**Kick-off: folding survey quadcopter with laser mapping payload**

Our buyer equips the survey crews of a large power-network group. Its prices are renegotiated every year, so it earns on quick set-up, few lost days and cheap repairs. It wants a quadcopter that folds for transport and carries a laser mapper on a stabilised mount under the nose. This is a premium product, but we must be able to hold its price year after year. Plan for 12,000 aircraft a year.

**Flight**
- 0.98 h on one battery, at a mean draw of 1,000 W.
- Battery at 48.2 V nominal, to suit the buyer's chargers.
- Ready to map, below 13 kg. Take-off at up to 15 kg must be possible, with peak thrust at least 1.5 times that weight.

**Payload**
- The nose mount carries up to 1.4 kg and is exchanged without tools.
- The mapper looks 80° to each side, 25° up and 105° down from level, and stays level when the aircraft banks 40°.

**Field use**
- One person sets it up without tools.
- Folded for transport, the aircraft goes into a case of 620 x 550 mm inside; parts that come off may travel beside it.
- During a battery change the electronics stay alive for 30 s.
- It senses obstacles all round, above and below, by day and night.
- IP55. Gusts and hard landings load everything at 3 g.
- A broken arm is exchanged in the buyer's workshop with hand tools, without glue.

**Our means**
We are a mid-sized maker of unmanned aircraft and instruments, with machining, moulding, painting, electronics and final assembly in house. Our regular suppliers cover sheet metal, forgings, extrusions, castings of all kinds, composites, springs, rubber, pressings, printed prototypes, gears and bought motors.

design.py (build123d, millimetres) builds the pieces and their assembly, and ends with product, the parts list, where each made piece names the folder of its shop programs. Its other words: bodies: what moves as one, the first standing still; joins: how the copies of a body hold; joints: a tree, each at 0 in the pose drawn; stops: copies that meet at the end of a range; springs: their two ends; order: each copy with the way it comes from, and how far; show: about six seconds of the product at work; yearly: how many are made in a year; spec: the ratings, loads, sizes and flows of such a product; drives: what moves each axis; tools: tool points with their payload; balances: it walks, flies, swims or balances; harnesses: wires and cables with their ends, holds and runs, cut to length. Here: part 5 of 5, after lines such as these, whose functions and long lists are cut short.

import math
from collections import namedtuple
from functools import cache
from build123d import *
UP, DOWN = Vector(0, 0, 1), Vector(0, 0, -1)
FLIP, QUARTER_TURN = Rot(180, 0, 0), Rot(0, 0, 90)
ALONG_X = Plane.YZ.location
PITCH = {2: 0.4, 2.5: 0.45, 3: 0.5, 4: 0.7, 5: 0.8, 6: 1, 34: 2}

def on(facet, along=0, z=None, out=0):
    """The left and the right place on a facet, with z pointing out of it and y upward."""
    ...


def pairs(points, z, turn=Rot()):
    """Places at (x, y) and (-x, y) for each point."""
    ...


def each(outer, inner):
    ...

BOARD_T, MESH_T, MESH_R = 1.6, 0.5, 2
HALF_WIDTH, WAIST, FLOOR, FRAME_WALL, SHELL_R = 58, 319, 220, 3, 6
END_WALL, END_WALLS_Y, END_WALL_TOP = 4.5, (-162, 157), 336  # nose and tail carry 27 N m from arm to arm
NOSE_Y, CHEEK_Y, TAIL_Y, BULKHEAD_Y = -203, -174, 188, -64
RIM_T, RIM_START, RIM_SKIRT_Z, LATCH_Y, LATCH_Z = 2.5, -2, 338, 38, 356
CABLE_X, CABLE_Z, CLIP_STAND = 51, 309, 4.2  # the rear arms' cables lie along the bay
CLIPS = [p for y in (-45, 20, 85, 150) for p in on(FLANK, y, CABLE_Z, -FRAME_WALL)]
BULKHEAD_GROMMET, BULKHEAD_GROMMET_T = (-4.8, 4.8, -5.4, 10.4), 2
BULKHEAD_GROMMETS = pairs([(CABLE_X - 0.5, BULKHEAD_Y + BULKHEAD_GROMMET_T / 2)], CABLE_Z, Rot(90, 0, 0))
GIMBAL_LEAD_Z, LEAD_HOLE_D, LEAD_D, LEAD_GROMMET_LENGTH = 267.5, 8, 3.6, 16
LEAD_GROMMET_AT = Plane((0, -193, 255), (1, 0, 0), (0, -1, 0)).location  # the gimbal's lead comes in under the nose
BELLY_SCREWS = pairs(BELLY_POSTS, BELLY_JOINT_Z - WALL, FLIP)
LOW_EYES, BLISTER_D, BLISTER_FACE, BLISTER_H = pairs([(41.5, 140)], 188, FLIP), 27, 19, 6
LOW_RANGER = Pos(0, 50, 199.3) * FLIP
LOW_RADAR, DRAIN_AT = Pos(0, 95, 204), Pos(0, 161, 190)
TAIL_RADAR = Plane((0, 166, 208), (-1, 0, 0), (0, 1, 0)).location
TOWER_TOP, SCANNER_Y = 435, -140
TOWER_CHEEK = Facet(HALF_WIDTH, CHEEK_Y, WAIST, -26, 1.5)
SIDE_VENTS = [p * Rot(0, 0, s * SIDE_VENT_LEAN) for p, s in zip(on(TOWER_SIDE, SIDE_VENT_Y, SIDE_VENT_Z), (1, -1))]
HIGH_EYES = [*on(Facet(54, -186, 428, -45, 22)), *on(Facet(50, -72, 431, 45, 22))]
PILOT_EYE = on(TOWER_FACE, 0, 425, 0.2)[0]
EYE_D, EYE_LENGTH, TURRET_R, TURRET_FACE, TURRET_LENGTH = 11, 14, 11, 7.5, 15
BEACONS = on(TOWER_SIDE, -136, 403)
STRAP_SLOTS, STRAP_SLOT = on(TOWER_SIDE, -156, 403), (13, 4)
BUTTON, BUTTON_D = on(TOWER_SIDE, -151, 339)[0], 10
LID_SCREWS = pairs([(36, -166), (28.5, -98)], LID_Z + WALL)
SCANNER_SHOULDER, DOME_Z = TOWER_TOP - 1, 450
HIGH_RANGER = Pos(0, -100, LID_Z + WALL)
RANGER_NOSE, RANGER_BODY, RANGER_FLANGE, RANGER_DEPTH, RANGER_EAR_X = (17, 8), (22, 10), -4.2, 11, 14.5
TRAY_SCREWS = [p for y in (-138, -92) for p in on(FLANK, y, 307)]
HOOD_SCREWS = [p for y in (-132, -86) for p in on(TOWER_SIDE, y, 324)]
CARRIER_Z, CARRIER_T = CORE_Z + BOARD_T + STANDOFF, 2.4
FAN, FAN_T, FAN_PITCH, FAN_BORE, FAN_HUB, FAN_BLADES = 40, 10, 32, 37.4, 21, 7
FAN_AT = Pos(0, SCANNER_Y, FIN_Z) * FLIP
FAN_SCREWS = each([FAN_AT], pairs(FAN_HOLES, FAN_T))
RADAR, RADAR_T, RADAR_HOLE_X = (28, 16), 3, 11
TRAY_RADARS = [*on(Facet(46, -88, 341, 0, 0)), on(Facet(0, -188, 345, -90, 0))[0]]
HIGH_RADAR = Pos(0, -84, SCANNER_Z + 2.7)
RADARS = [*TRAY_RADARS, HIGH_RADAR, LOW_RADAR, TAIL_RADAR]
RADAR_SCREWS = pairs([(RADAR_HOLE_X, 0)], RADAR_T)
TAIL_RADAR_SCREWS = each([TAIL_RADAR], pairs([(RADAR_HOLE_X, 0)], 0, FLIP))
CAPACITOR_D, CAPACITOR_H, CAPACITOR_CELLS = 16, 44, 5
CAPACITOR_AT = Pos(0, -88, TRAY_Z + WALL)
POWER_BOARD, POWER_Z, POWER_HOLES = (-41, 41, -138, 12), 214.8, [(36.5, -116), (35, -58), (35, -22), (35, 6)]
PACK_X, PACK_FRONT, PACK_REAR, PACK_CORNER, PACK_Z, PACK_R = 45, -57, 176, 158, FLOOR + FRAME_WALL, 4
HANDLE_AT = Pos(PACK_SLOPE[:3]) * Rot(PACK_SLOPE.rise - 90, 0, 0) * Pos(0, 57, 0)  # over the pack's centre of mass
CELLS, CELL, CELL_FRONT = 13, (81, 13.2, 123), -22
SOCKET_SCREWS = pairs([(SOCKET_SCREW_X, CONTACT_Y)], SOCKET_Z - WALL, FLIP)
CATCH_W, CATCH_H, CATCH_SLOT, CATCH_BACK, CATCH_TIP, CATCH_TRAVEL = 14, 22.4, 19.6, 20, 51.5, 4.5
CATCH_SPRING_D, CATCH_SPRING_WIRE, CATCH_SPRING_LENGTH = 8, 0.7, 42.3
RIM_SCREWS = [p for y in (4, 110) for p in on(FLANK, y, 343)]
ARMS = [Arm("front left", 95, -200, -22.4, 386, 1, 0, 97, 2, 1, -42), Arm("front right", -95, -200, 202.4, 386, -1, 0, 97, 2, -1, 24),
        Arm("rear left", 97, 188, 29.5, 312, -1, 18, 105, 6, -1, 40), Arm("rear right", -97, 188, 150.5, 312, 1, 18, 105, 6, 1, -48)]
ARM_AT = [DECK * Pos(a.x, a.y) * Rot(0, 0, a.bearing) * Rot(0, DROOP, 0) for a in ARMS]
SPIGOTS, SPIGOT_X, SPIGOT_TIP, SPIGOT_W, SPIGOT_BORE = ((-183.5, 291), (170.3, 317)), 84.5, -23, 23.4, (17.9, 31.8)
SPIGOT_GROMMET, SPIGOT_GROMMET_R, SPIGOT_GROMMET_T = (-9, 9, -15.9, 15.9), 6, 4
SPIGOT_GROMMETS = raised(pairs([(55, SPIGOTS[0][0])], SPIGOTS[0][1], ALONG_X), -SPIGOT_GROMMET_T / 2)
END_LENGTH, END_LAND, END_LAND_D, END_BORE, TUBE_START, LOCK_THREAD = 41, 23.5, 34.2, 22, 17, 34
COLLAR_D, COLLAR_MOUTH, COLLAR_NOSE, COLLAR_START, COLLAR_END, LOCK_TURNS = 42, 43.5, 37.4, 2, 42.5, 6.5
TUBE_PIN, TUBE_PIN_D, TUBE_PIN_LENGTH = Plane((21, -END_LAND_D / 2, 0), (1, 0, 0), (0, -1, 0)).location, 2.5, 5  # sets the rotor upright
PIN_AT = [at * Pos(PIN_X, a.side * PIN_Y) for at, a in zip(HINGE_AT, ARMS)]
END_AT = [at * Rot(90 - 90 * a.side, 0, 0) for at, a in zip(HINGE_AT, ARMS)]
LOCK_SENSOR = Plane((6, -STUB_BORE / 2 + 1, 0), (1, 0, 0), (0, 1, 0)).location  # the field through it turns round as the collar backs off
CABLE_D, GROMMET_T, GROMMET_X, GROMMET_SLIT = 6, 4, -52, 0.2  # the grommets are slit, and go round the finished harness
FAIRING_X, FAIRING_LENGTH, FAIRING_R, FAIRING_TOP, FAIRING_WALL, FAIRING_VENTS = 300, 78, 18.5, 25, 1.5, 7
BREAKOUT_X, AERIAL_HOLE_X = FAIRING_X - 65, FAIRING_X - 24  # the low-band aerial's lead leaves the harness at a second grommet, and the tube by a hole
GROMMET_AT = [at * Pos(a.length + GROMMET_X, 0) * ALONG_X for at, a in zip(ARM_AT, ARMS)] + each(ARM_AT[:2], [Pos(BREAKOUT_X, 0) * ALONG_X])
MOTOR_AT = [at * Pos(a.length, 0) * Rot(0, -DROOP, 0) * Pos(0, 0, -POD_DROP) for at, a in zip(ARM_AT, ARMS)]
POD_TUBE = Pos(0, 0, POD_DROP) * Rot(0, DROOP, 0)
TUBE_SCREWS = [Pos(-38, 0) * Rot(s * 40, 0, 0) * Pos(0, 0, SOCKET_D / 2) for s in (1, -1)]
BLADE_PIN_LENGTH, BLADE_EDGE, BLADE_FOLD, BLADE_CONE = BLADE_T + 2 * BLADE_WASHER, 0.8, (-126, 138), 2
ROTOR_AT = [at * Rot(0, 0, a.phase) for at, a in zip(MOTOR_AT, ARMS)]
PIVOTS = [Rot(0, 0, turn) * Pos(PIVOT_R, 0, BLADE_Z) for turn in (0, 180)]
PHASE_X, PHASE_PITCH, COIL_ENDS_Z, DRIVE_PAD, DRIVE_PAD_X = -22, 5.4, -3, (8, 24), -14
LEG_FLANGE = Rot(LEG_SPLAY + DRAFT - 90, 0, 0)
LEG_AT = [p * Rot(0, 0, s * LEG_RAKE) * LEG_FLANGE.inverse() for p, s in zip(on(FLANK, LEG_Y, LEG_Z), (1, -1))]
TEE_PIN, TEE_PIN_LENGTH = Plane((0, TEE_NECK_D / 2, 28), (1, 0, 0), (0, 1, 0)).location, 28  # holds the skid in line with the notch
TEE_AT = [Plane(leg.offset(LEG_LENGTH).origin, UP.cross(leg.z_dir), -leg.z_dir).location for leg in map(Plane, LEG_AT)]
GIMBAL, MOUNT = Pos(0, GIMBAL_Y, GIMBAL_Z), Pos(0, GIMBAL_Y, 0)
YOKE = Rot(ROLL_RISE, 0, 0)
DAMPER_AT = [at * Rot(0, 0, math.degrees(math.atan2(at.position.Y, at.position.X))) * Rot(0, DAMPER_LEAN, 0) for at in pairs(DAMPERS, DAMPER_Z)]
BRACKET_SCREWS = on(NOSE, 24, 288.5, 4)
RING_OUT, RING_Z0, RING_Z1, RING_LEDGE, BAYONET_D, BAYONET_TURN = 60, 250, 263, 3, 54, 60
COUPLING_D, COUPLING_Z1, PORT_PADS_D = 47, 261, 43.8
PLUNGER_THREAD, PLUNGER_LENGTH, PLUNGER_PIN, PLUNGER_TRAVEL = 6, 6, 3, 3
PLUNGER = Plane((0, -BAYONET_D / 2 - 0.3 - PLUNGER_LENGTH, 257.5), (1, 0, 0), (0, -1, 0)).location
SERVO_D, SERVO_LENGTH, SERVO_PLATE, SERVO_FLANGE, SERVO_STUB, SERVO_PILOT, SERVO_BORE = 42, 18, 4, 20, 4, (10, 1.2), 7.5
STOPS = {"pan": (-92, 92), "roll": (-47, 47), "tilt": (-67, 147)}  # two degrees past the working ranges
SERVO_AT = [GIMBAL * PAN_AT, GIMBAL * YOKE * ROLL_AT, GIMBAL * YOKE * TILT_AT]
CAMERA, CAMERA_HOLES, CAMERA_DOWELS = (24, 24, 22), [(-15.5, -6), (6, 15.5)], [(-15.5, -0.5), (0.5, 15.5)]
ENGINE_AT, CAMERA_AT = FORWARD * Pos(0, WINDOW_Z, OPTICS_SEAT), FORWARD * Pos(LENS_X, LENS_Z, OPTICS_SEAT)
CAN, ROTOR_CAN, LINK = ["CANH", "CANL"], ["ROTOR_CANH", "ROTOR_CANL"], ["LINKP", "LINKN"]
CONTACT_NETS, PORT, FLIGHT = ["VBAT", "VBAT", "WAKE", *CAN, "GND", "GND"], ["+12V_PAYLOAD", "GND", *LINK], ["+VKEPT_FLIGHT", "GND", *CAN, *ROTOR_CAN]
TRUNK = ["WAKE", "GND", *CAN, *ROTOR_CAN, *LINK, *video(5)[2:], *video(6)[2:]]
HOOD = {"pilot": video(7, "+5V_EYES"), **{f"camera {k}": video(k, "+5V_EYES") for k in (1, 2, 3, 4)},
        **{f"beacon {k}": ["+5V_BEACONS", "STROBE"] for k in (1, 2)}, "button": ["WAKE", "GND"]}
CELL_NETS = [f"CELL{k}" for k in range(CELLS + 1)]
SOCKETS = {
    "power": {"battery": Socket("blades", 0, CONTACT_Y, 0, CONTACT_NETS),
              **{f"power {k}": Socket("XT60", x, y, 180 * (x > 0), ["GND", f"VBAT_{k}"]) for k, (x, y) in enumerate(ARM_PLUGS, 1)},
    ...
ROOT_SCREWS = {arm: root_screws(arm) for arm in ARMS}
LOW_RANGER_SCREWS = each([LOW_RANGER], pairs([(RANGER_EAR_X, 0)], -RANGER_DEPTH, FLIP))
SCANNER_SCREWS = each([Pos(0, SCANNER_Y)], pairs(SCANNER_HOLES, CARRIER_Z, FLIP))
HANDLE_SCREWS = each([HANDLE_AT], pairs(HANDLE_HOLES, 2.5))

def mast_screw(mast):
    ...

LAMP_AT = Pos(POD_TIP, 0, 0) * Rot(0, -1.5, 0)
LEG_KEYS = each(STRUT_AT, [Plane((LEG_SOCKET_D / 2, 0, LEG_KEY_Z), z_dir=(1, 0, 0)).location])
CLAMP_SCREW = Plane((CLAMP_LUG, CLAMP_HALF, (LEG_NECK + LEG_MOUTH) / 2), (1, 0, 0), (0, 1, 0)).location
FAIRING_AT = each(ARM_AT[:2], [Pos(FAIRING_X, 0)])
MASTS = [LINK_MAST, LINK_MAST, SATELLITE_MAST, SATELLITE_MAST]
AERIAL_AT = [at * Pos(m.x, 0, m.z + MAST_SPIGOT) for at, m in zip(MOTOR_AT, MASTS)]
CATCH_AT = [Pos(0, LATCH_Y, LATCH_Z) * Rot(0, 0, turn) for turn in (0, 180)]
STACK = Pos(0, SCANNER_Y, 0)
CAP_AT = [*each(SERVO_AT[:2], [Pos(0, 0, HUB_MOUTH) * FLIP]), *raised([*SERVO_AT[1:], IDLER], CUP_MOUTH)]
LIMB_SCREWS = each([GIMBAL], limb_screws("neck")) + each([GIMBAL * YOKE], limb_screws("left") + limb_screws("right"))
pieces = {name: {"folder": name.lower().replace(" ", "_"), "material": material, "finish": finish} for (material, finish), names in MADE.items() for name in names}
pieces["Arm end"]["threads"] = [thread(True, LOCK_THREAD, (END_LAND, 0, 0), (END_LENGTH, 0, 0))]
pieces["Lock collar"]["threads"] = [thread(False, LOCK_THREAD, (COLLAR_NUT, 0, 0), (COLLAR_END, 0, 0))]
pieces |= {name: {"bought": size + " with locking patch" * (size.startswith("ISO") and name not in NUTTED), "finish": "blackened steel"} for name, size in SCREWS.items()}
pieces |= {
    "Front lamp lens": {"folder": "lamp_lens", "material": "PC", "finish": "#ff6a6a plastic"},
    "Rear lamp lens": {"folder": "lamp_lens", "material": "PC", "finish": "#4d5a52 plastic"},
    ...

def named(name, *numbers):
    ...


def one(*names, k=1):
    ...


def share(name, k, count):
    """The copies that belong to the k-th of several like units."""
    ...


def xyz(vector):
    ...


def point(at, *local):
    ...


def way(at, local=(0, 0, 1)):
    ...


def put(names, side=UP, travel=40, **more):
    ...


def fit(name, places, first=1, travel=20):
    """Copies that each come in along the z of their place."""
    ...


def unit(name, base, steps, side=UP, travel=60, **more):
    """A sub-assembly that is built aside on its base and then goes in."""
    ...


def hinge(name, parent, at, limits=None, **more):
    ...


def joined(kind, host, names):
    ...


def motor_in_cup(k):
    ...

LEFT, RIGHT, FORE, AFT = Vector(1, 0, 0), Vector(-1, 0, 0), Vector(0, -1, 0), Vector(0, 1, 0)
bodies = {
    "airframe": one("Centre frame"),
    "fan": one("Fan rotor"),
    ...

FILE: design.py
joins = [
    *joined("glue", "Tower hood-1", named("Inlet mesh", 1, 2) + named("Outlet mesh", 1, 2) + named("Beacon", 1, 2) + named("Camera turret", 1, 2)
            + named("Slot mesh", 1, 2) + named("Fisheye camera", 3, 4) + one("Pilot camera", "Power button")),
    *[one("Fisheye camera", "Camera turret", k=k) + ["glue"] for k in (1, 2)],
    *joined("glue", "Centre frame-1", share("Cable clip", 1, len(CLIPS)) + named("Bulkhead grommet", 1, 2)),
    *joined("press", "Centre frame-1", one("Lead grommet", "Contact seal") + named("Spigot grommet", 1, 2)),
    *joined("glue", "Tower lid-1", named("Lid mesh", 1, 2)),
    *joined("glue", "Centre frame-1", one("Belly gasket", "Hood gasket", "Contact gasket")), ["Lid gasket-1", "Tower hood-1", "glue"], ["Scanner gasket-1", "Scanner body-1", "glue"],
    *[one("Ranger gasket", "Range sensor", k=k) + ["glue"] for k in (1, 2)], ["Port gasket-1", "Port contacts-1", "glue"],
    *[one("Safety pin", other, k=k) + ["press"] for k in (1, 2, 3, 4) for other in ("Gimbal damper", "Safety washer")],
    ["Processor-2", "Gimbal board-1", "solder"], ["Processor pad-2", "Payload rear-1", "glue"], ["Card cover-1", "Payload rear-1", "press"],
    *joined("glue", "Belly cover-1", named("Fisheye camera", 5, 6)),
    ["Processor-1", "Core board-1", "solder"], ["Processor pad-1", "Heat sink-1", "glue"], ["Hold-up capacitors-1", "Avionics tray-1", "glue"],
    *[join for host in one("Avionics tray", "Flight board") for join in joined("snap", host, share("Board damper", 1, 4))],
    ["Contact plug-1", "Power board-1", "solder"], ["Contact socket-1", "Battery board-1", "solder"], ["Battery lid-1", "Battery case-1", "weld"],
    *joined("glue", "Cell block-1", named("Cell pad", 1, 2) + one("Swell pad")), ["Cell pad-1", "Battery case-1", "glue"], ["Cell pad-2", "Cell deck-1", "glue"],
    *joined("glue", "Cell deck-1", one("Battery case", "Battery lid")),
    *[join for host in one("Gimbal bracket", "Floating plate") for join in joined("snap", host, share("Gimbal damper", 1, 4))],
    ["Port contacts-1", "Port cover-1", "glue"], ["Port pads-1", "Payload coupling-1", "glue"], ["Window-1", "Payload front-1", "glue"],
    *[[f"Stop pin-{k}", host, "press"] for k, host in enumerate(one("Pan arm", "Yoke", "Payload rear"), 1)],
    ["Idler bearing outer-1", "Yoke-1", "press"], *joined("press", "Payload front-1", share("Optics dowel", 1, 4)),
    *joined("press", "Pan arm-1", named("Drum cap", 1, 3)), *joined("press", "Yoke-1", named("Drum cap", 2, 4, 5)),
]
CATCHES = ["left catch", "right catch"]
joints = [
    *[hinge(name, parent, at, list(ends)) for (name, ends), parent, at in zip(STOPS.items(), ("airframe", "pan", "roll"), SERVO_AT)],
    hinge("release", "airframe", MOUNT * PLUNGER, [0, PLUNGER_TRAVEL], type="slide", holds_by=one("Bayonet plunger body", "Bayonet plunger pin")),
    hinge("fan", "airframe", FAN_AT), hinge("scanner", "airframe", STACK * Pos(0, 0, DOME_Z)),
    {"name": "battery", "type": "slide", "on": "airframe", "moves": "battery", "at": [0, LATCH_Y, PACK_Z], "axis": xyz(UP), "range": [0, 200], "comes_out": True,
     "holds_by": one("Battery catch", "Latch keeper"), "after": dict.fromkeys(CATCHES, CATCH_TRAVEL)},
    *[{"name": name, "type": "slide", "on": "battery", "moves": name, "at": point(at, PACK_X, 0, CATCH_H / 2), "axis": way(at, RIGHT), "range": [0, CATCH_TRAVEL]}
      for name, at in zip(CATCHES, CATCH_AT)],
]
stops = [{"joint": "battery", "at": 0, "between": one("Battery case", "Centre frame")},
         *[{"joint": name, "at": end, "between": [f"Stop pin-{k}", host]}
           for k, (name, host) in enumerate(zip(STOPS, one("Payload coupling", "Pan arm", "Yoke")), 1) for end in STOPS[name]],
         *[{"joint": name, "at": end, "between": [f"Battery catch-{k}", host]} for k, name in enumerate(CATCHES, 1) for end, host in ((0, "Battery lid-1"), (CATCH_TRAVEL, "Cell deck-1"))]]
springs = [{"copy": f"Catch spring-{k}", "from": ["battery", point(at, 1, 0, CATCH_H / 2)], "to": [name, point(at, 1 + CATCH_SPRING_LENGTH, 0, CATCH_H / 2)]}
           for k, (name, at) in enumerate(zip(CATCHES, CATCH_AT), 1)]
drives = [
    # Gearless: the 30 x 8 rotor gives 0.09 N m at 8 kPa of shear in its air gap, and 0.2 N m at 18 kPa for seconds.
    *[{"joint": name, "by": one("Gimbal motor stator", "Gimbal motor rotor", k=k), "rated": 0.09, "peak": 0.2, "speed": 90} for k, name in enumerate(STOPS, 1)],
    {"joint": "fan", "by": one("Fan frame", "Fan rotor"), "rated": 0.001, "peak": 0.002, "speed": 42000},
    {"joint": "scanner", "by": one("Scanner body", "Scanner mirror"), "rated": 0.003, "peak": 0.008, "speed": 3600},
]


# ---------------------------------------------------------------- arms and rotors
def stowed_rotor(arm):
    """Both blades swung the same way, back towards the root on a front arm and outward on a rear one, as they are before it is folded."""
    heading = 270 + 25 * arm.side if arm.y < 0 else 90
    return {f"{arm.name} rotor": (heading - arm.phase) * arm.spin % 360, f"{arm.name} blade 1": -90, f"{arm.name} blade 2": 90}


arm_steps = []
for k, (arm, at, pin, end, motor, rotor, mast) in enumerate(zip(ARMS, ARM_AT, PIN_AT, END_AT, MOTOR_AT, ROTOR_AT, MASTS), 1):
    front, n, out, up, down = arm.y < 0, 2 - k % 2, way(at, LEFT), way(motor), way(motor, DOWN)
    fold, lock, spin = (f"{arm.name} {what}" for what in ("arm", "collar", "rotor"))
    root = f"{arm.name.capitalize()} root-1"
    tube, pod, lens, radome, aerial = one(*[f"{'Front' if front else 'Rear'} {what}" for what in ("arm tube", "pod", "lamp lens")],
                                          *[f"{'Link' if front else 'Satellite'} {what}" for what in ("radome", "aerial")], k=n)
    knuckle, collar, base, bell, shaft, stack, magnets = one("Arm end", "Lock collar", "Motor base", "Motor bell", "Motor shaft", "Stator stack", "Magnet ring", k=k)
    fairing = one("Fairing top", "Fairing bottom", "Low-band aerial", k=n) if front else []
    grommets = named("Tube grommet", k + 4, k) if front else named("Tube grommet", k)
    blades = share("Anticlockwise blade" if arm.spin > 0 else "Clockwise blade", 1 if front else 2, 2)
    bushes, outers, inners, plates, washers, waves = (share(name, k, 2) for name in ("Hinge bush", "Motor bearing outer", "Motor bearing inner", "Hub plate", "Blade washer", "Blade spring washer"))

    bodies[fold] = [knuckle, tube, pod, lens, radome, aerial, base, stack, *fairing, *bushes, *outers, *grommets, *one("Tube pin", "Radome screw", "Drive board", "Drive pad", "Windings", k=k),
                    *share("Tube screw", k, 2), *share("Motor screw", k, 4), *share("Board screw", k, 2)]
    bodies[lock] = one("Lock collar", "Lock ring", "Lock magnet", k=k)
    bodies[spin] = [bell, shaft, magnets, *inners, *plates, *washers, *waves, *one("Wave washer", "Shaft clip", k=k), *share("Blade pin", k, 2), *share("Blade screw", k, 2)]
    stowed = {lock: 360 * LOCK_TURNS, **stowed_rotor(arm), **(stowed_rotor(ARMS[k + 1]) if front else {})}
    joints += [hinge(fold, "airframe", pin if arm.side > 0 else pin * FLIP, [0, arm.fold], after=stowed, holds_by=[f"Hinge disc springs-{k}", bushes[0]]),
               hinge(lock, fold, end * ALONG_X, [0, 360 * END_LENGTH / PITCH[LOCK_THREAD]], type="screw", pitch=PITCH[LOCK_THREAD], comes_out=True),
               hinge(spin, fold, motor if arm.spin > 0 else motor * FLIP)]
    for j, (blade, pivot) in enumerate(zip(blades, PIVOTS), 1):
        bodies[f"{arm.name} blade {j}"] = [blade]
        joints.append(hinge(f"{arm.name} blade {j}", spin, rotor * pivot, sorted(arm.spin * angle for angle in BLADE_FOLD), holds_by=[waves[j - 1], blade]))
    stops.append({"joint": fold, "at": 0, "between": [knuckle, root]})
    # A rotor lifts 28 N at 2800 rpm and 0.85 N m, 39 N (15.8 kg in all) at 3300 rpm and 1.2 N m, and 62 N at 4200 rpm and 1.9 N m.
    drives.append({"joint": spin, "by": [stack, magnets], "rated": 1.3, "peak": 2.1, "speed": 25200})
    joins += [*joined("press", knuckle, [*bushes, f"Tube pin-{k}"]), *joined("glue", collar, one("Lock ring", "Lock magnet", k=k)), [f"Lock sensor-{k}", root, "glue"],
              *joined("glue", tube, [knuckle, pod, *fairing[:2]]), *joined("press", tube, grommets), *joined("glue", pod, [lens, aerial]),
              *joined("glue", base, [stack, f"Drive pad-{k}"]), *joined("press", base, outers), *joined("glue", bell, [shaft, magnets])]
    fairing_steps = []
    if front:
        joins.append([fairing[2], fairing[0], "glue"])
        fairing_steps = [*unit(f"{arm.name} fairing", fairing[0], [put(fairing[2], way(at, DOWN))], way(at)), put(fairing[1], way(at, DOWN))]
    motor_steps = [
        put([outers[0], inners[0]], down), put([outers[1], inners[1]], up), put([stack, f"Windings-{k}"], down),
        *unit(spin, bell, [put(shaft, down), put(magnets, up)], down), put(f"Wave washer-{k}", up), put(f"Shaft clip-{k}", way(rotor, RIGHT), 10),
        put(f"Drive pad-{k}", up), put(f"Drive board-{k}", up), put(share("Board screw", k, 2), up),
        put(plates[0], down), put(share("Blade pin", k, 2), down), put(washers, down), put(blades, down), put(waves, down), put(plates[1], down),
        put(share("Blade screw", k, 2), down)]
    arm_steps += [*unit(fold, root, [
        put(f"Lock sensor-{k}", out),
        *unit(f"{arm.name} knuckle", knuckle, [put(bushes[0], way(pin)), put(bushes[1], way(pin, DOWN)), put(f"Hinge disc springs-{k}", way(pin)), put(f"Hinge shim-{k}", way(pin, DOWN))], out),
        put(f"Hinge pin-{k}", way(pin)), put(tube, out), *fit("Tube pin", [end * TUBE_PIN], k),
        *unit(lock, collar, [put(f"Lock magnet-{k}", way(at, RIGHT)), put(f"Lock ring-{k}", out)], out, arm.length),
        *[put(grommet, out, arm.length - BREAKOUT_X) for grommet in grommets], put(pod, out, 60),
        *fit("Tube screw", each([motor * POD_TUBE], TUBE_SCREWS), 2 * k - 1), put(aerial, up), *fairing_steps, put(radome, up, 70), *fit("Radome screw", [motor * mast_screw(mast)], k),
        put(lens, way(motor * LAMP_AT, LEFT)), *unit(f"{arm.name} motor", base, motor_steps, down), put(share("Motor screw", k, 4), up, 12)], out, 90),
        *fit("Root screw", each([at], ROOT_SCREWS[arm]), len(ROOT_SCREWS[arm]) * (k - 1) + 1)]

# ---------------------------------------------------------------- legs
socket_steps, leg_steps = [], []
for k, (side, leg, tee_at) in enumerate(zip(("left", "right"), LEG_AT, TEE_AT), 1):
    key, clamp, strut, tee, tee_pin, skid = one("Leg key", "Leg clamp", "Strut", "Skid tee", "Tee pin", "Skid", k=k)
    socket, feet = f"{side.capitalize()} leg socket-1", share("Skid foot", k, 2)
    joins += [[key, socket, "press"], [tee_pin, tee, "press"], *joined("clamp", socket, [strut, clamp]), *joined("glue", tee, [strut, skid]), *joined("press", skid, feet)]
    socket_steps += [*unit(f"{side} leg socket", socket, [put(key, way(LEG_KEYS[k - 1]))], way(leg * LEG_FLANGE)),
                     put(share("Leg screw", k, 4), way(leg * LEG_FLANGE), 15), put(share("Leg nut", k, 4), way(leg * LEG_FLANGE, DOWN), 11)]
    leg_steps += [put(clamp, way(leg)),
                  *unit(f"{side} leg", tee, [put(skid, way(tee_at, LEFT), 220), put(strut, way(tee_at)), put(tee_pin, way(tee_at * TEE_PIN)),
                                             put(feet[0], way(tee_at, LEFT)), put(feet[1], way(tee_at, RIGHT))], way(leg), 70),
                  *fit("Wing screw", [leg * CLAMP_SCREW], k)]

# ---------------------------------------------------------------- order of assembly
belly_steps = [put(named("Fisheye camera", 5, 6), DOWN), put("Radar-5"), put("Radar-6"), put("Ranger gasket-2"), put("Range sensor-2"),
               *fit("Radar screw", each([LOW_RADAR], RADAR_SCREWS) + TAIL_RADAR_SCREWS, 9), *fit("Sensor screw", LOW_RANGER_SCREWS, 3)]
sink_steps = [put(one("Fan frame", "Fan rotor"), DOWN), *fit("Fan screw", FAN_SCREWS), put("Processor pad-1"),
              *unit("core board", "Core board-1", [put("Processor-1", DOWN)]), put(share("Standoff", 1, 4))]
carrier_steps = [put(one("Scanner body", "Scanner dome", "Scanner mirror")), *fit("Scanner screw", SCANNER_SCREWS), put("Radar-4"), put("Range sensor-1"),
                 put(named("Radar screw", 7, 8) + named("Sensor screw", 1, 2)), put(one("Scanner gasket", "Ranger gasket"))]
avionics_steps = [put(share("Board damper", 1, 4)), put("Flight board-1"), put("Hold-up capacitors-1"), *fit("Radar", TRAY_RADARS),
                  *fit("Radar screw", each(TRAY_RADARS, RADAR_SCREWS)), *unit("computer", "Heat sink-1", sink_steps), put(share("Stack screw", 1, 4), DOWN),
                  *unit("scanner head", "Sensor carrier-1", carrier_steps), put(share("Stack screw", 2, 4))]
hood_steps = [*fit("Inlet mesh", each(on(TOWER_CHEEK), [FLIP])), *fit("Outlet mesh", each(SIDE_VENTS, [FLIP])), *fit("Camera turret", HIGH_EYES[:2]),
              *fit("Slot mesh", each(STRAP_SLOTS, [FLIP])), *fit("Fisheye camera", HIGH_EYES), *fit("Pilot camera", [PILOT_EYE]), *fit("Beacon", BEACONS), *fit("Power button", [BUTTON])]
cell_steps = [put("Cell pad-1", DOWN), put("Cell pad-2"), put("Swell pad-1", AFT), put("Cell end plate-1", FORE),
              *unit("battery board", "Battery board-1", [put("Contact socket-1", FORE)], FORE), put(share("Battery board screw", 1, 4), FORE)]
battery_steps = [*unit("cells", "Cell block-1", cell_steps, UP, 150), *fit("Socket screw", SOCKET_SCREWS), put("Cell deck-1"),
                 *[step for k, (name, at) in enumerate(zip(CATCHES, CATCH_AT), 1) for step in unit(name, f"Battery catch-{k}", [put(f"Catch spring-{k}", way(at, RIGHT))])],
                 put("Battery lid-1", UP, 60), put("Battery handle-1", way(HANDLE_AT)), *fit("Handle screw", HANDLE_SCREWS)]
mount_steps = [*fit("Gimbal damper", each(DAMPER_AT, [FLIP])),
               *unit("gimbal port", "Floating plate-1", [*unit("port cover", "Port cover-1", [put("Port contacts-1", DOWN), put("Port gasket-1", DOWN)]), put(share("Cover screw", 1, 2))], DOWN),
               *fit("Safety pin", each(DAMPER_AT, [FLIP]), travel=35), *fit("Safety washer", DAMPER_AT, travel=10)]
pan_arm_steps = [put("Stop pin-1"), *motor_in_cup(2), *unit("pan motor", "Payload coupling-1", [*motor_in_cup(1), put("Port pads-1")]), put(share("Flange screw", 1, 4), DOWN, 25)]
back_steps = [put("Processor pad-2", FORE, 100), *unit("gimbal board", "Gimbal board-1", [put("Processor-2", AFT)], FORE, 100),
              put(share("Board screw", 3, 4), FORE, 100), put("Card cover-1", RIGHT)]
optics_steps = [put("Window-1", FORE), put(share("Optics dowel", 1, 4), AFT), put(one("Laser engine", "Mapping camera"), AFT), put(share("Optics screw", 1, 6), AFT, 70)]
PAST_PILOT = RIGHT * (SERVO_PILOT[1] + 0.1)
payload_steps = [put("Stop pin-2", way(SERVO_AT[1])), *motor_in_cup(3), put(one("Idler bearing outer", "Idler bearing inner"), RIGHT),
                 *unit("pan arm", "Pan arm-1", pan_arm_steps, way(SERVO_AT[1])), put(share("Flange screw", 2, 4), way(SERVO_AT[1], DOWN), 25),
                 {"group": "payload back", "steps": [{"put": one("Payload rear")}, *back_steps]}, {"put": ["@payload back"], "path": [xyz(PAST_PILOT), xyz(FORE * 110)]},
                 put(share("Flange screw", 3, 4), RIGHT, 15), put("Stop pin-3", RIGHT, 15), put("Idler wave washer-1", RIGHT), put("Idler screw-1", RIGHT, 50), put("Idler nut-1", LEFT, 15),
                 *unit("optics", "Payload front-1", optics_steps, FORE, 70), put(share("Payload screw", 1, 4), FORE),
                 put("Pan arm cover-1", LEFT), put(one("Left yoke cover", "Right yoke cover"), way(YOKE, DOWN), 15), *fit("Limb screw", LIMB_SCREWS, travel=10), *fit("Drum cap", CAP_AT, travel=5)]
order = [
    {"put": one("Centre frame")}, *fit("Cable clip", each(CLIPS, [FLIP])), put("Lead grommet-1", FORE), *socket_steps,
    *unit("gimbal mount", "Gimbal bracket-1", mount_steps, FORE), *fit("Bracket screw", BRACKET_SCREWS), *fit("Bracket nut", each(BRACKET_SCREWS, [FLIP])),
    *unit("power board", "Power board-1", [put("Contact plug-1"), put("Contact seal-1")], DOWN), *fit("Power board screw", pairs(POWER_HOLES, POWER_Z, FLIP)), *arm_steps,
    put(named("Bulkhead grommet", 1, 2)), put("Spigot grommet-1", RIGHT, 20), put("Spigot grommet-2", LEFT, 20), put(one("Contact gasket", "Hood gasket")), put("Belly gasket-1", DOWN),
    *unit("belly", "Belly cover-1", belly_steps, DOWN), *fit("Belly screw", BELLY_SCREWS),
    *unit("avionics", "Avionics tray-1", avionics_steps), *fit("Shell screw", TRAY_SCREWS),
    *unit("hood", "Tower hood-1", hood_steps, UP, 160), *fit("Shell screw", HOOD_SCREWS, 5),
    put("Lid gasket-1"), *unit("lid", "Tower lid-1", [put(named("Lid mesh", 1, 2), DOWN)]), *fit("Lid screw", LID_SCREWS),
    put("Bay rim-1"), *fit("Shell screw", RIM_SCREWS, 9), *leg_steps, *unit("battery", "Battery case-1", battery_steps, UP, 220),
    put("Latch keeper-1", LEFT), put("Latch keeper-2", RIGHT), put(share("Keeper screw", 1, 4)),
    *unit("payload", "Yoke-1", payload_steps, DOWN, 40, turn={"at": point(MOUNT), "axis": xyz(UP), "angle": BAYONET_TURN}),
    put(one("Bayonet plunger body", "Bayonet plunger pin"), FORE, 10),
]


def flying(turns, seconds, **gimbal):
    running = [f"{arm.name} rotor" for arm in ARMS] + ["fan", "scanner"]
    return {"move": dict.fromkeys(running, 360 * turns) | gimbal, "seconds": seconds, "steady": True}


# ---------------------------------------------------------------- wiring
# VBAT, 48.2 V (54.6 V full), 24 A in a hover, 49 A at full load, 81 A for seconds: cells, two leads a pole, the battery board's 75 A of fuses and its switches,
#   blade contacts, power board. Each rotor motor (12 A at full load, 20 A peak): a 20 A fuse and an XT60 on the power board, its arm's harness, the drive board's
#   bridge, its phase leads. The drives are sensorless, are commanded over their own CAN bus, and make their own 12 V and 3.3 V. The discharge switch cuts all four.
# 12 V for the payload, behind 3.5 A: "Gimbal lead", bayonet contacts, the three servo motors with their encoders in a chain, gimbal board, laser engine.
# 12 V for the avionics, from a converter of its own behind 4 A: "Trunk" to the core board, which feeds the scanner, the fan, the hold-up capacitors and the flight board.
# 5 V from each of the power, core and gimbal boards: cameras, radars, range sensors and beacons. Every AWG30 lead lies behind a 1 A fuse.
# There is no stop button: the radio link stops the drives, and they stop by themselves when their commands cease.
# Inputs: the four lock sensors go to the power board, the six aerials to the core board, and the power button through both to the battery.
def colour(net):
    by_name = {"GND": "black", "CELL0": "black", CELL_NETS[-1]: "red", "CANH": "yellow", "CANL": "green"}
    return by_name.get(net.removeprefix("ROTOR_"), "red" if net.startswith(("+", "VBAT")) else "blue" if net[-1] == "N" else "white")


def plug(board, use, k=1, **more):
    return {"board": f"{board.capitalize()} board-{k}", "ref": f"J{list(SOCKETS[board]).index(use) + 1}", "keyed": f"label {use}", **more}


def lead(copy, at, local=(0, 0, 0), out=UP, row=LEFT, by="lead", **more):
    return {"on": copy, "by": by, "at": point(at, *local), "out": way(at, out), "row": way(at, row), **more}


def strands(nets, a, b, size, amps, first=1, fine=None):
    """One wire for each net; only the supply's wires carry the amps, and the signals' may be finer."""
    signals = [net.startswith(("CAN", "ROTOR", "LINK", "D")) for net in nets]
    return [[net, f"{a}.{first + j}", f"{b}.{1 + j}", f"{signal and fine or size} {colour(net)}", 0.02 if signal else amps] for j, (net, signal) in enumerate(zip(nets, signals))]


def run(*via, **more):
    return {"via": [list(item) if isinstance(item, tuple) else item for item in via], **more}


def taped(copy, at, along):
    return {"by": "tape", "on": copy, "at": xyz(at), "along": xyz(along)}


def loom(name, after, a, b, nets, *via, size="AWG30 PTFE", fine=None, amps=0.2, tape=None, holds=(), **more):
    """A harness without branches; it has its own holds, or is taped to the centre frame at one place."""
    holds = {"tape": taped("Centre frame-1", *tape)} if tape else dict(holds)
    return {"name": name, "after": after, "ends": {"a": a, "b": b}, "holds": holds, "runs": [run("a", *via, "b", **more)], "wires": strands(nets, "a", "b", size, amps, fine=fine)}


def pigtail(board, use, after, end, *via, **more):
    return loom(f"{use.capitalize()} lead", after, plug(board, use), end, SOCKETS[board][use].nets, *via, **more)


def camera_lead(copy, at):
    return lead(copy, at, (0, 0, -EYE_LENGTH), DOWN)


def servo_pads(k, bearing, local=(-15, 0)):
    """Each servo motor has two rows of pads on its back, so that the supply, the bus and the link run on through it."""
    return lead(f"Gimbal motor case-{k}", SERVO_AT[k - 1] * Rot(0, 0, bearing), (*local, SERVO_LENGTH + 1.5), LEFT, AFT, "solder", pitch=1.2)


def potted(k, bearing, local=(-15, 0)):
    """A bead of silicone beside the pads keeps the flexing away from the solder."""
    at, case = SERVO_AT[k - 1] * Rot(0, 0, bearing), f"Gimbal motor case-{k}"
    return {"by": "glue", "on": case, "at": point(at, local[0] + 6.5, local[1], SERVO_LENGTH + 1.7), "along": way(at, LEFT), "after": case}


def points(at, *local):
    return [point(at, *p) for p in local]


HERE, IN_YOKE, SIDES = Pos(), GIMBAL * YOKE, ((1, 1), (2, -1))
FLEXING = {"size": "AWG24 silicone", "fine": "AWG30 silicone", "amps": 2.5, "cover": "twisted"}
harnesses = [
    pigtail("core", "flight", "@computer", plug("flight", "bus"), 75, (-22, -192, 368), (-22, -184, 342), (-14, -175, 327)),
    pigtail("core", "radar 3", "@computer", lead("Radar-3", RADARS[2], (0, RADAR[1] / 2, 1.5), AFT), 35, (-6, -194, 370)),
    pigtail("core", "radar 4", "@scanner head", lead("Radar-4", HIGH_RADAR, (0, 6.8, 0), DOWN), 35),
    pigtail("core", "ranger 1", "@scanner head", lead("Range sensor-1", HIGH_RANGER, (6, RANGER_BODY[1] / 2, -7.5), AFT), 70, (16, -88, 425), (23, -87, 411)),
    pigtail("core", "scanner", "@scanner head", lead("Scanner body-1", STACK, (0, -4, CARRIER_Z), DOWN), 32, amps=0.5),
    pigtail("core", "fan", "@core board", lead("Fan frame-1", FAN_AT, (-FAN / 2, 8, 5), RIGHT, AFT), 62, (-42, -150, 350), (-48, -152, 370)),
    pigtail("core", "capacitors", "@computer", lead("Hold-up capacitors-1", CAPACITOR_AT, (-16, 0, CAPACITOR_H)), 40, (-16, -73, 369), size="AWG28 PTFE", amps=0.9),
    *[harness for k, s in SIDES for harness in (
        pigtail("core", f"radar {k}", "@computer", lead(f"Radar-{k}", Pos(RADARS[k - 1].position), (s * 1.5, -4, RADAR[1] / 2), UP, AFT), 36, (s * 48, -98, 370)),
        pigtail("power", f"camera {k + 4}", "@power board", camera_lead(f"Fisheye camera-{k + 4}", LOW_EYES[k - 1]), 50, "tape", 112, (s * 16, 100, 214), (s * 36, 132, 213),
                tape=((s * 27, 60, FLOOR - 1.3), AFT), cover="twisted"))],
    pigtail("power", "radar 5", "@power board", lead("Radar-5", LOW_RADAR, (0, -RADAR[1] / 2, 1.5), FORE), 94, (28, 50, 207)),
    pigtail("power", "radar 6", "@power board", lead("Radar-6", TAIL_RADAR, out=DOWN), 50, "tape", 126, (14, 115, 214), tape=((-13, 60, FLOOR - 1.3), AFT), cover="twisted"),
    pigtail("power", "ranger 2", "@power board", lead("Range sensor-2", LOW_RANGER, (0, RANGER_BODY[1] / 2, -8), AFT), 64, (-22, 28, 210)),
    loom("Gimbal lead", "@power board", plug("power", "gimbal", fitted_in_place=True), lead("Port contacts-1", MOUNT, (0, 6, GIMBAL_LEAD_Z), AFT), PORT,
         130, (-30, -92, 252), (-8, -120, 262), "grommet", 62, (0, -222, GIMBAL_LEAD_Z), **FLEXING | {"fine": "AWG26 silicone"},
         holds={"grommet": {"by": "Lead grommet-1", "at": point(LEAD_GROMMET_AT, 0, 0, -LEAD_GROMMET_LENGTH / 2), "along": xyz(FORE)}}),
    loom("Coupling leads", "Gimbal motor case-1", lead("Port pads-1", MOUNT, (0, 14, COUPLING_Z1 - BOARD_T - 1.5), FORE, by="solder", pitch=1.2, after="Port pads-1"),
         servo_pads(1, 0), PORT, 26, **FLEXING),
    loom("Pan loom", "@pan motor", servo_pads(1, 90), servo_pads(2, 90, (7, 0)), PORT + CAN, 5.5, "first", 186,
         *points(GIMBAL, (0, -4, 141), (0, 0, 133), (0, 0, 113), (0, 7, 105), (0, 22, 106.4), (0, 38, 109.2), (0, 70, 95.5), (0, 102, 80.5)), *points(IN_YOKE, (0, 128.5, 26), (0, 129.2, 19)), "last", 5.5,
         holds={"first": potted(1, 90), "last": potted(2, 90, (7, 0))}, **FLEXING),
    loom("Roll loom", "@pan arm", servo_pads(2, 0), servo_pads(3, 0, (7, 0)), PORT + CAN, 5.5, "first", 196,
         *points(IN_YOKE, (4, 130, 0), (0, 122, 0), (0, 102, 0), (7, 94, 0), (22, 95.4, 0), (40, 98.2, 0), (66, 91, 0), (73, 72, 0), (73.2, 38, 0), (73.7, 20, 0)), "last", 5.5,
         holds={"first": potted(2, 0), "last": potted(3, 0, (7, 0))}, **FLEXING),
    loom("Tilt loom", "Stop pin-3", servo_pads(3, 90), plug("gimbal", "bus", fitted_in_place=True), PORT + CAN, 5.5, "first", 108,
         *points(IN_YOKE, (74.5, 0, -4), (66, 0, 0), (44, 0, 0)), *points(GIMBAL, (31, 12, -8), (28, 34, -6)), holds={"first": potted(3, 90)}, **FLEXING | {"amps": 1.9}),
    pigtail("gimbal", "laser", "@gimbal board", lead("Laser engine-1", GIMBAL * ENGINE_AT, (26, 16, -18), DOWN, AFT), 120, *points(GIMBAL, (-12, 42, 34), (-16, 14, 40), (14, 2, 38)), size="AWG26 PTFE", amps=1.3),
    pigtail("gimbal", "camera", "@gimbal board", lead("Mapping camera-1", GIMBAL * CAMERA_AT, (0, 0, -CAMERA[2]), DOWN), 120, point(GIMBAL, -18, 18, -42), amps=0.4),
    pigtail("battery", "cells", "@battery board", lead("Cell block-1", HERE, (0, CELL_FRONT, 347), FORE, pitch=14), 58, (0, -47, 332), size="AWG10 silicone", amps=24.7),
    pigtail("battery", "taps", "@battery board", lead("Cell block-1", HERE, (33, CELL_FRONT, 339), FORE, DOWN), 76, (33, -48, 316), size="AWG28 PTFE", amps=0.05),
    pigtail("battery", "thermistor", "@battery board", lead("Cell block-1", HERE, (-32, CELL_FRONT, 334), FORE), 125, (0, -46, 285), (-32, -44, 312), amps=0.01),
]


def trunk():
    ends = {f"{board} {use}": plug(board, use, **more) for board, more in (("power", {}), ("core", {"after": "@avionics"})) for use in ("trunk", "supply")}
    runs = [run("power trunk", 130, (4, -137, 246), (22, -178, 270), "tape", 84, (26, -196, 362), "core trunk", cover="braid"),
            run("power supply", 75, (42, -96, 252), "wall", 100, (46, -160, 258), (34, -184, 272), "tape"), run("tape", 92, (20, -196, 350), (6, -195, 370), "core supply")]
    wires = [*strands(TRUNK, "power trunk", "core trunk", "AWG28 PTFE", 0.5), *strands(["+12V", "GND"], "power supply", "core supply", "AWG22 silicone", 2.5)]
    holds = {"tape": taped("Centre frame-1", (31, NOSE_Y + END_WALL + 3, 305), UP), "wall": taped("Centre frame-1", (51.8, -135, 256), FORE)}
    return {"name": "Trunk", "after": "@power board", "ends": ends, "holds": holds, "runs": runs, "wires": wires}


def hood_loom():
    """One plug for all that the hood carries. Its loop lets the hood stand 130 mm up while it is plugged in."""
    ends = {"plug": plug("core", "hood"), "pilot": camera_lead("Pilot camera-1", PILOT_EYE), "button": lead("Power button-1", BUTTON, (0, 0, -3), DOWN),
            **{f"camera {k}": camera_lead(f"Fisheye camera-{k}", at) for k, at in enumerate(HIGH_EYES, 1)},
            **{f"beacon {k}": lead(f"Beacon-{k}", at, (0, 0, -7), DOWN) for k, at in enumerate(BEACONS, 1)}}
    ends = {name: end | {"by": "solder", "pitch": 1.2} for name, end in ends.items()}
    holds = {"flank": ((52.2, -169, 380), UP), "front": ((0, -196, 405), LEFT), **{f"side {k}": ((s * 52.6, -150, 414), AFT) for k, s in SIDES}}
    runs = [run("plug", 135, (40, -147, 399), (47, -143, 380), (47, -144, 358), (48, -157, 346), "flank"), run("flank", 45, (52, -165, 403), "side 1"),
            run("flank", 85, (46, -181, 400), (30, -195, 405), "front"), run("front", 90, (-32, -194, 408), (-50, -174, 412), "side 2"),
            run("front", 60, (-16, -188, 411), (-6, -175, 422), "pilot"), run("flank", 80, (50, -170, 342), (44, -158, 335), "button")]
    for k, s in SIDES:
        runs += [run(f"side {k}", 40, (s * 47, -162, 415), (s * 39, -168, 419), f"camera {k}"), run(f"side {k}", 80, (s * 45, -110, 416), (s * 34, -93, 421), f"camera {k + 2}"),
                 run(f"side {k}", 65, (s * 48, -124, 411), (s * 36, -128, 403), f"beacon {k}")]
    wires = []
    for use, nets in HOOD.items():
        wires += strands(nets, "plug", use, "AWG30 PTFE", 0.2, len(wires) + 1)
    return {"name": "Hood loom", "after": "Power button-1", "ends": ends, "holds": {name: taped("Tower hood-1", *place) for name, place in holds.items()}, "runs": runs, "wires": wires}

def arm_harness(k):
    arm, at, end, motor, mast = (items[k - 1] for items in (ARMS, ARM_AT, END_AT, MOTOR_AT, MASTS))
    front, s, fitted = arm.y < 0, math.copysign(1, arm.x), f"@{arm.name} arm"
    aerial, (y, z) = f"{'Link' if front else 'Satellite'} aerial-{2 - k % 2}", SPIGOTS[not front]

    def radio(number):
        return plug("core", f"aerial {number}", exit=[s, 0, 0], after="@avionics")

    def in_tube(number):
        return {"by": f"Tube grommet-{number}", "at": point(GROMMET_AT[number - 1], 0, 0, GROMMET_T / 2), "along": way(at, LEFT), "after": f"Tube grommet-{number}"}

    def up_to(number):
        return (s * 42, -136, 313), (s * 48, -130, 340), (s * 49, SCANNER_Y + SOCKETS["core"][f"aerial {number}"].y, 368)

    ends = {"power": plug("power", f"power {k}", after=fitted), "signal": plug("power", f"signal {k}", after=fitted), "radio": radio(k),
            "lock": lead(f"Lock sensor-{k}", end * LOCK_SENSOR, (-4, 0, 1), RIGHT, AFT), "drive": plug("drive", "power", k), "bus": plug("drive", "signal", k, fitted_in_place=True),
            "aerial": lead(aerial, AERIAL_AT[k - 1], out=DOWN, by="solder", after=aerial)}
    holds = {"bay": {"at": [s * 28, -150, 272], "along": [0, -0.8, 0.6]} if front else {"at": [s * 40, -84, 302], "along": [s * 0.4, 0.85, 0.35]},
             "grommet": in_tube(k)}
    through_root = (s * 66, y - 2, z) if front else (s * 74, y + 3, z), point(end, -4, -4, 0), point(end, 16, -2, 0)
    runs = [run("power", 42 if front else 70, "bay"), run("signal", 65 if front else 85, "bay"), run("bay", 135 if front else 150, *up_to(k), "radio"),
            run("grommet", 96, point(motor, 8, -8, 28), "drive"), run("grommet", 104, point(motor, 10, 9, 28), "bus"), run("grommet", 72 + mast.x, point(motor, mast.x - 8, 0, 30), "aerial")]
    cables = [{"kind": "coax", "d": 1.13, "from": "radio", "to": "aerial"}]
    if front:
        ends |= {"low radio": radio(k + 4), "low aerial": lead(f"Low-band aerial-{k}", FAIRING_AT[k - 1], (0, 0, FAIRING_TOP - FAIRING_WALL - 1.9), RIGHT, AFT, "solder")}
        holds["spigot"] = {"by": f"Spigot grommet-{k}", "at": point(SPIGOT_GROMMETS[k - 1], 0, 0, SPIGOT_GROMMET_T / 2), "along": [s, 0, 0], "after": f"Spigot grommet-{k}"}
        holds["breakout"] = in_tube(k + 4)
        runs += [run("bay", 60, (s * 30, -174, 288), "spigot", 304, *through_root, "breakout", cover="braid"), run("breakout", 99, "grommet"), run("bay", 135, *up_to(k + 4), "low radio"),
                 run("breakout", 113, point(at, AERIAL_HOLE_X, 0, 13), "low aerial"), run("spigot", 52, (s * 70, y - 6, z + 5), "lock")]
        cables.append({**cables[0], "from": "low radio", "to": "low aerial"})
    else:
        holds |= {f"clip {j}": {"by": f"Cable clip-{n + 1}", "at": point(CLIPS[n], 0, 0, -CLIP_STAND), "along": xyz(AFT)} for j, n in enumerate(range(k - 3, len(CLIPS), 2), 1)}
        holds["bulkhead"] = {"by": f"Bulkhead grommet-{k - 2}", "at": point(BULKHEAD_GROMMETS[k - 3], 0, 0, BULKHEAD_GROMMET_T / 2), "along": xyz(AFT), "after": f"Bulkhead grommet-{k - 2}"}
        runs += [run("bay", 26, "bulkhead", 19, "clip 1", 65, "clip 2", 65, "clip 3", 65, "clip 4"), run("clip 4", 353, (s * 54, y - 3, z - 5), *through_root, "grommet", cover="braid"),
                 run("clip 4", 76, (s * 52, y - 2, z), (s * 66, y + 4, z + 6), "lock")]
    wires = [*strands(["GND", f"VBAT_{k}>VBAT"], "power", "drive", "AWG16 silicone", 12), *strands(ROTOR_CAN, "signal", "bus", "AWG28 silicone", 0.02),
             *strands(["+3V3", f"LOCK{k}", "GND"], "signal", "lock", "AWG30 PTFE", 0.01, 3)]
    return {"name": f"{arm.name.capitalize()} arm", "after": f"@{arm.name} collar", "ends": ends, "holds": holds, "runs": runs, "cables": cables, "wires": wires}


def phase_leads(k):
    coils = lead(f"Windings-{k}", MOTOR_AT[k - 1], (PHASE_X, 0, COIL_ENDS_Z), UP, AFT, pitch=PHASE_PITCH)
    return loom(f"{ARMS[k - 1].name.capitalize()} phase leads", f"Drive board-{k}", plug("drive", "phases", k, out=way(MOTOR_AT[k - 1], DOWN)), coils, list("UVW"), 6, size="AWG16 PTFE", amps=12)


harnesses += [trunk(), hood_loom(), *[harness(k) for k in (1, 2, 3, 4) for harness in (arm_harness, phase_leads)]]


product = {
    "name": "Folding survey quadcopter", "yearly": 12000, "pieces": pieces, "bodies": bodies, "joins": joins, "joints": joints, "stops": stops, "springs": springs,
    "drives": drives, "harnesses": harnesses, "order": order, "balances": True,
    "tools": [{"on": "Floating plate-1", "at": point(MOUNT, 0, 0, RING_Z0), "payload_kg": 1.4}],
    "show": [{"light": True, "seconds": 0.5}, flying(2, 1.2, pan=60, tilt=25), flying(4, 1.2, pan=-60, roll=20), flying(6, 1.2, pan=0, roll=-20, tilt=90),
             flying(8, 1.2, roll=0), flying(10, 1.2, tilt=0)],
    # IP55: gaskets close the seams and the sensors' openings, meshes cover the vents, the bay, the catches' tunnel and the fairings drain, and the boards are varnished.
    "spec": {"grams": 10650, "volts": 48.2, "watts": 1000, "ip": 55, "run_hours": 0.98,
             "loads": [*[{"on": pod, "newtons": 62, "way": xyz(UP)} for pod in one("Front pod", "Rear pod")], {"on": "Floating plate-1", "newtons": 42, "way": xyz(DOWN)}]},
}
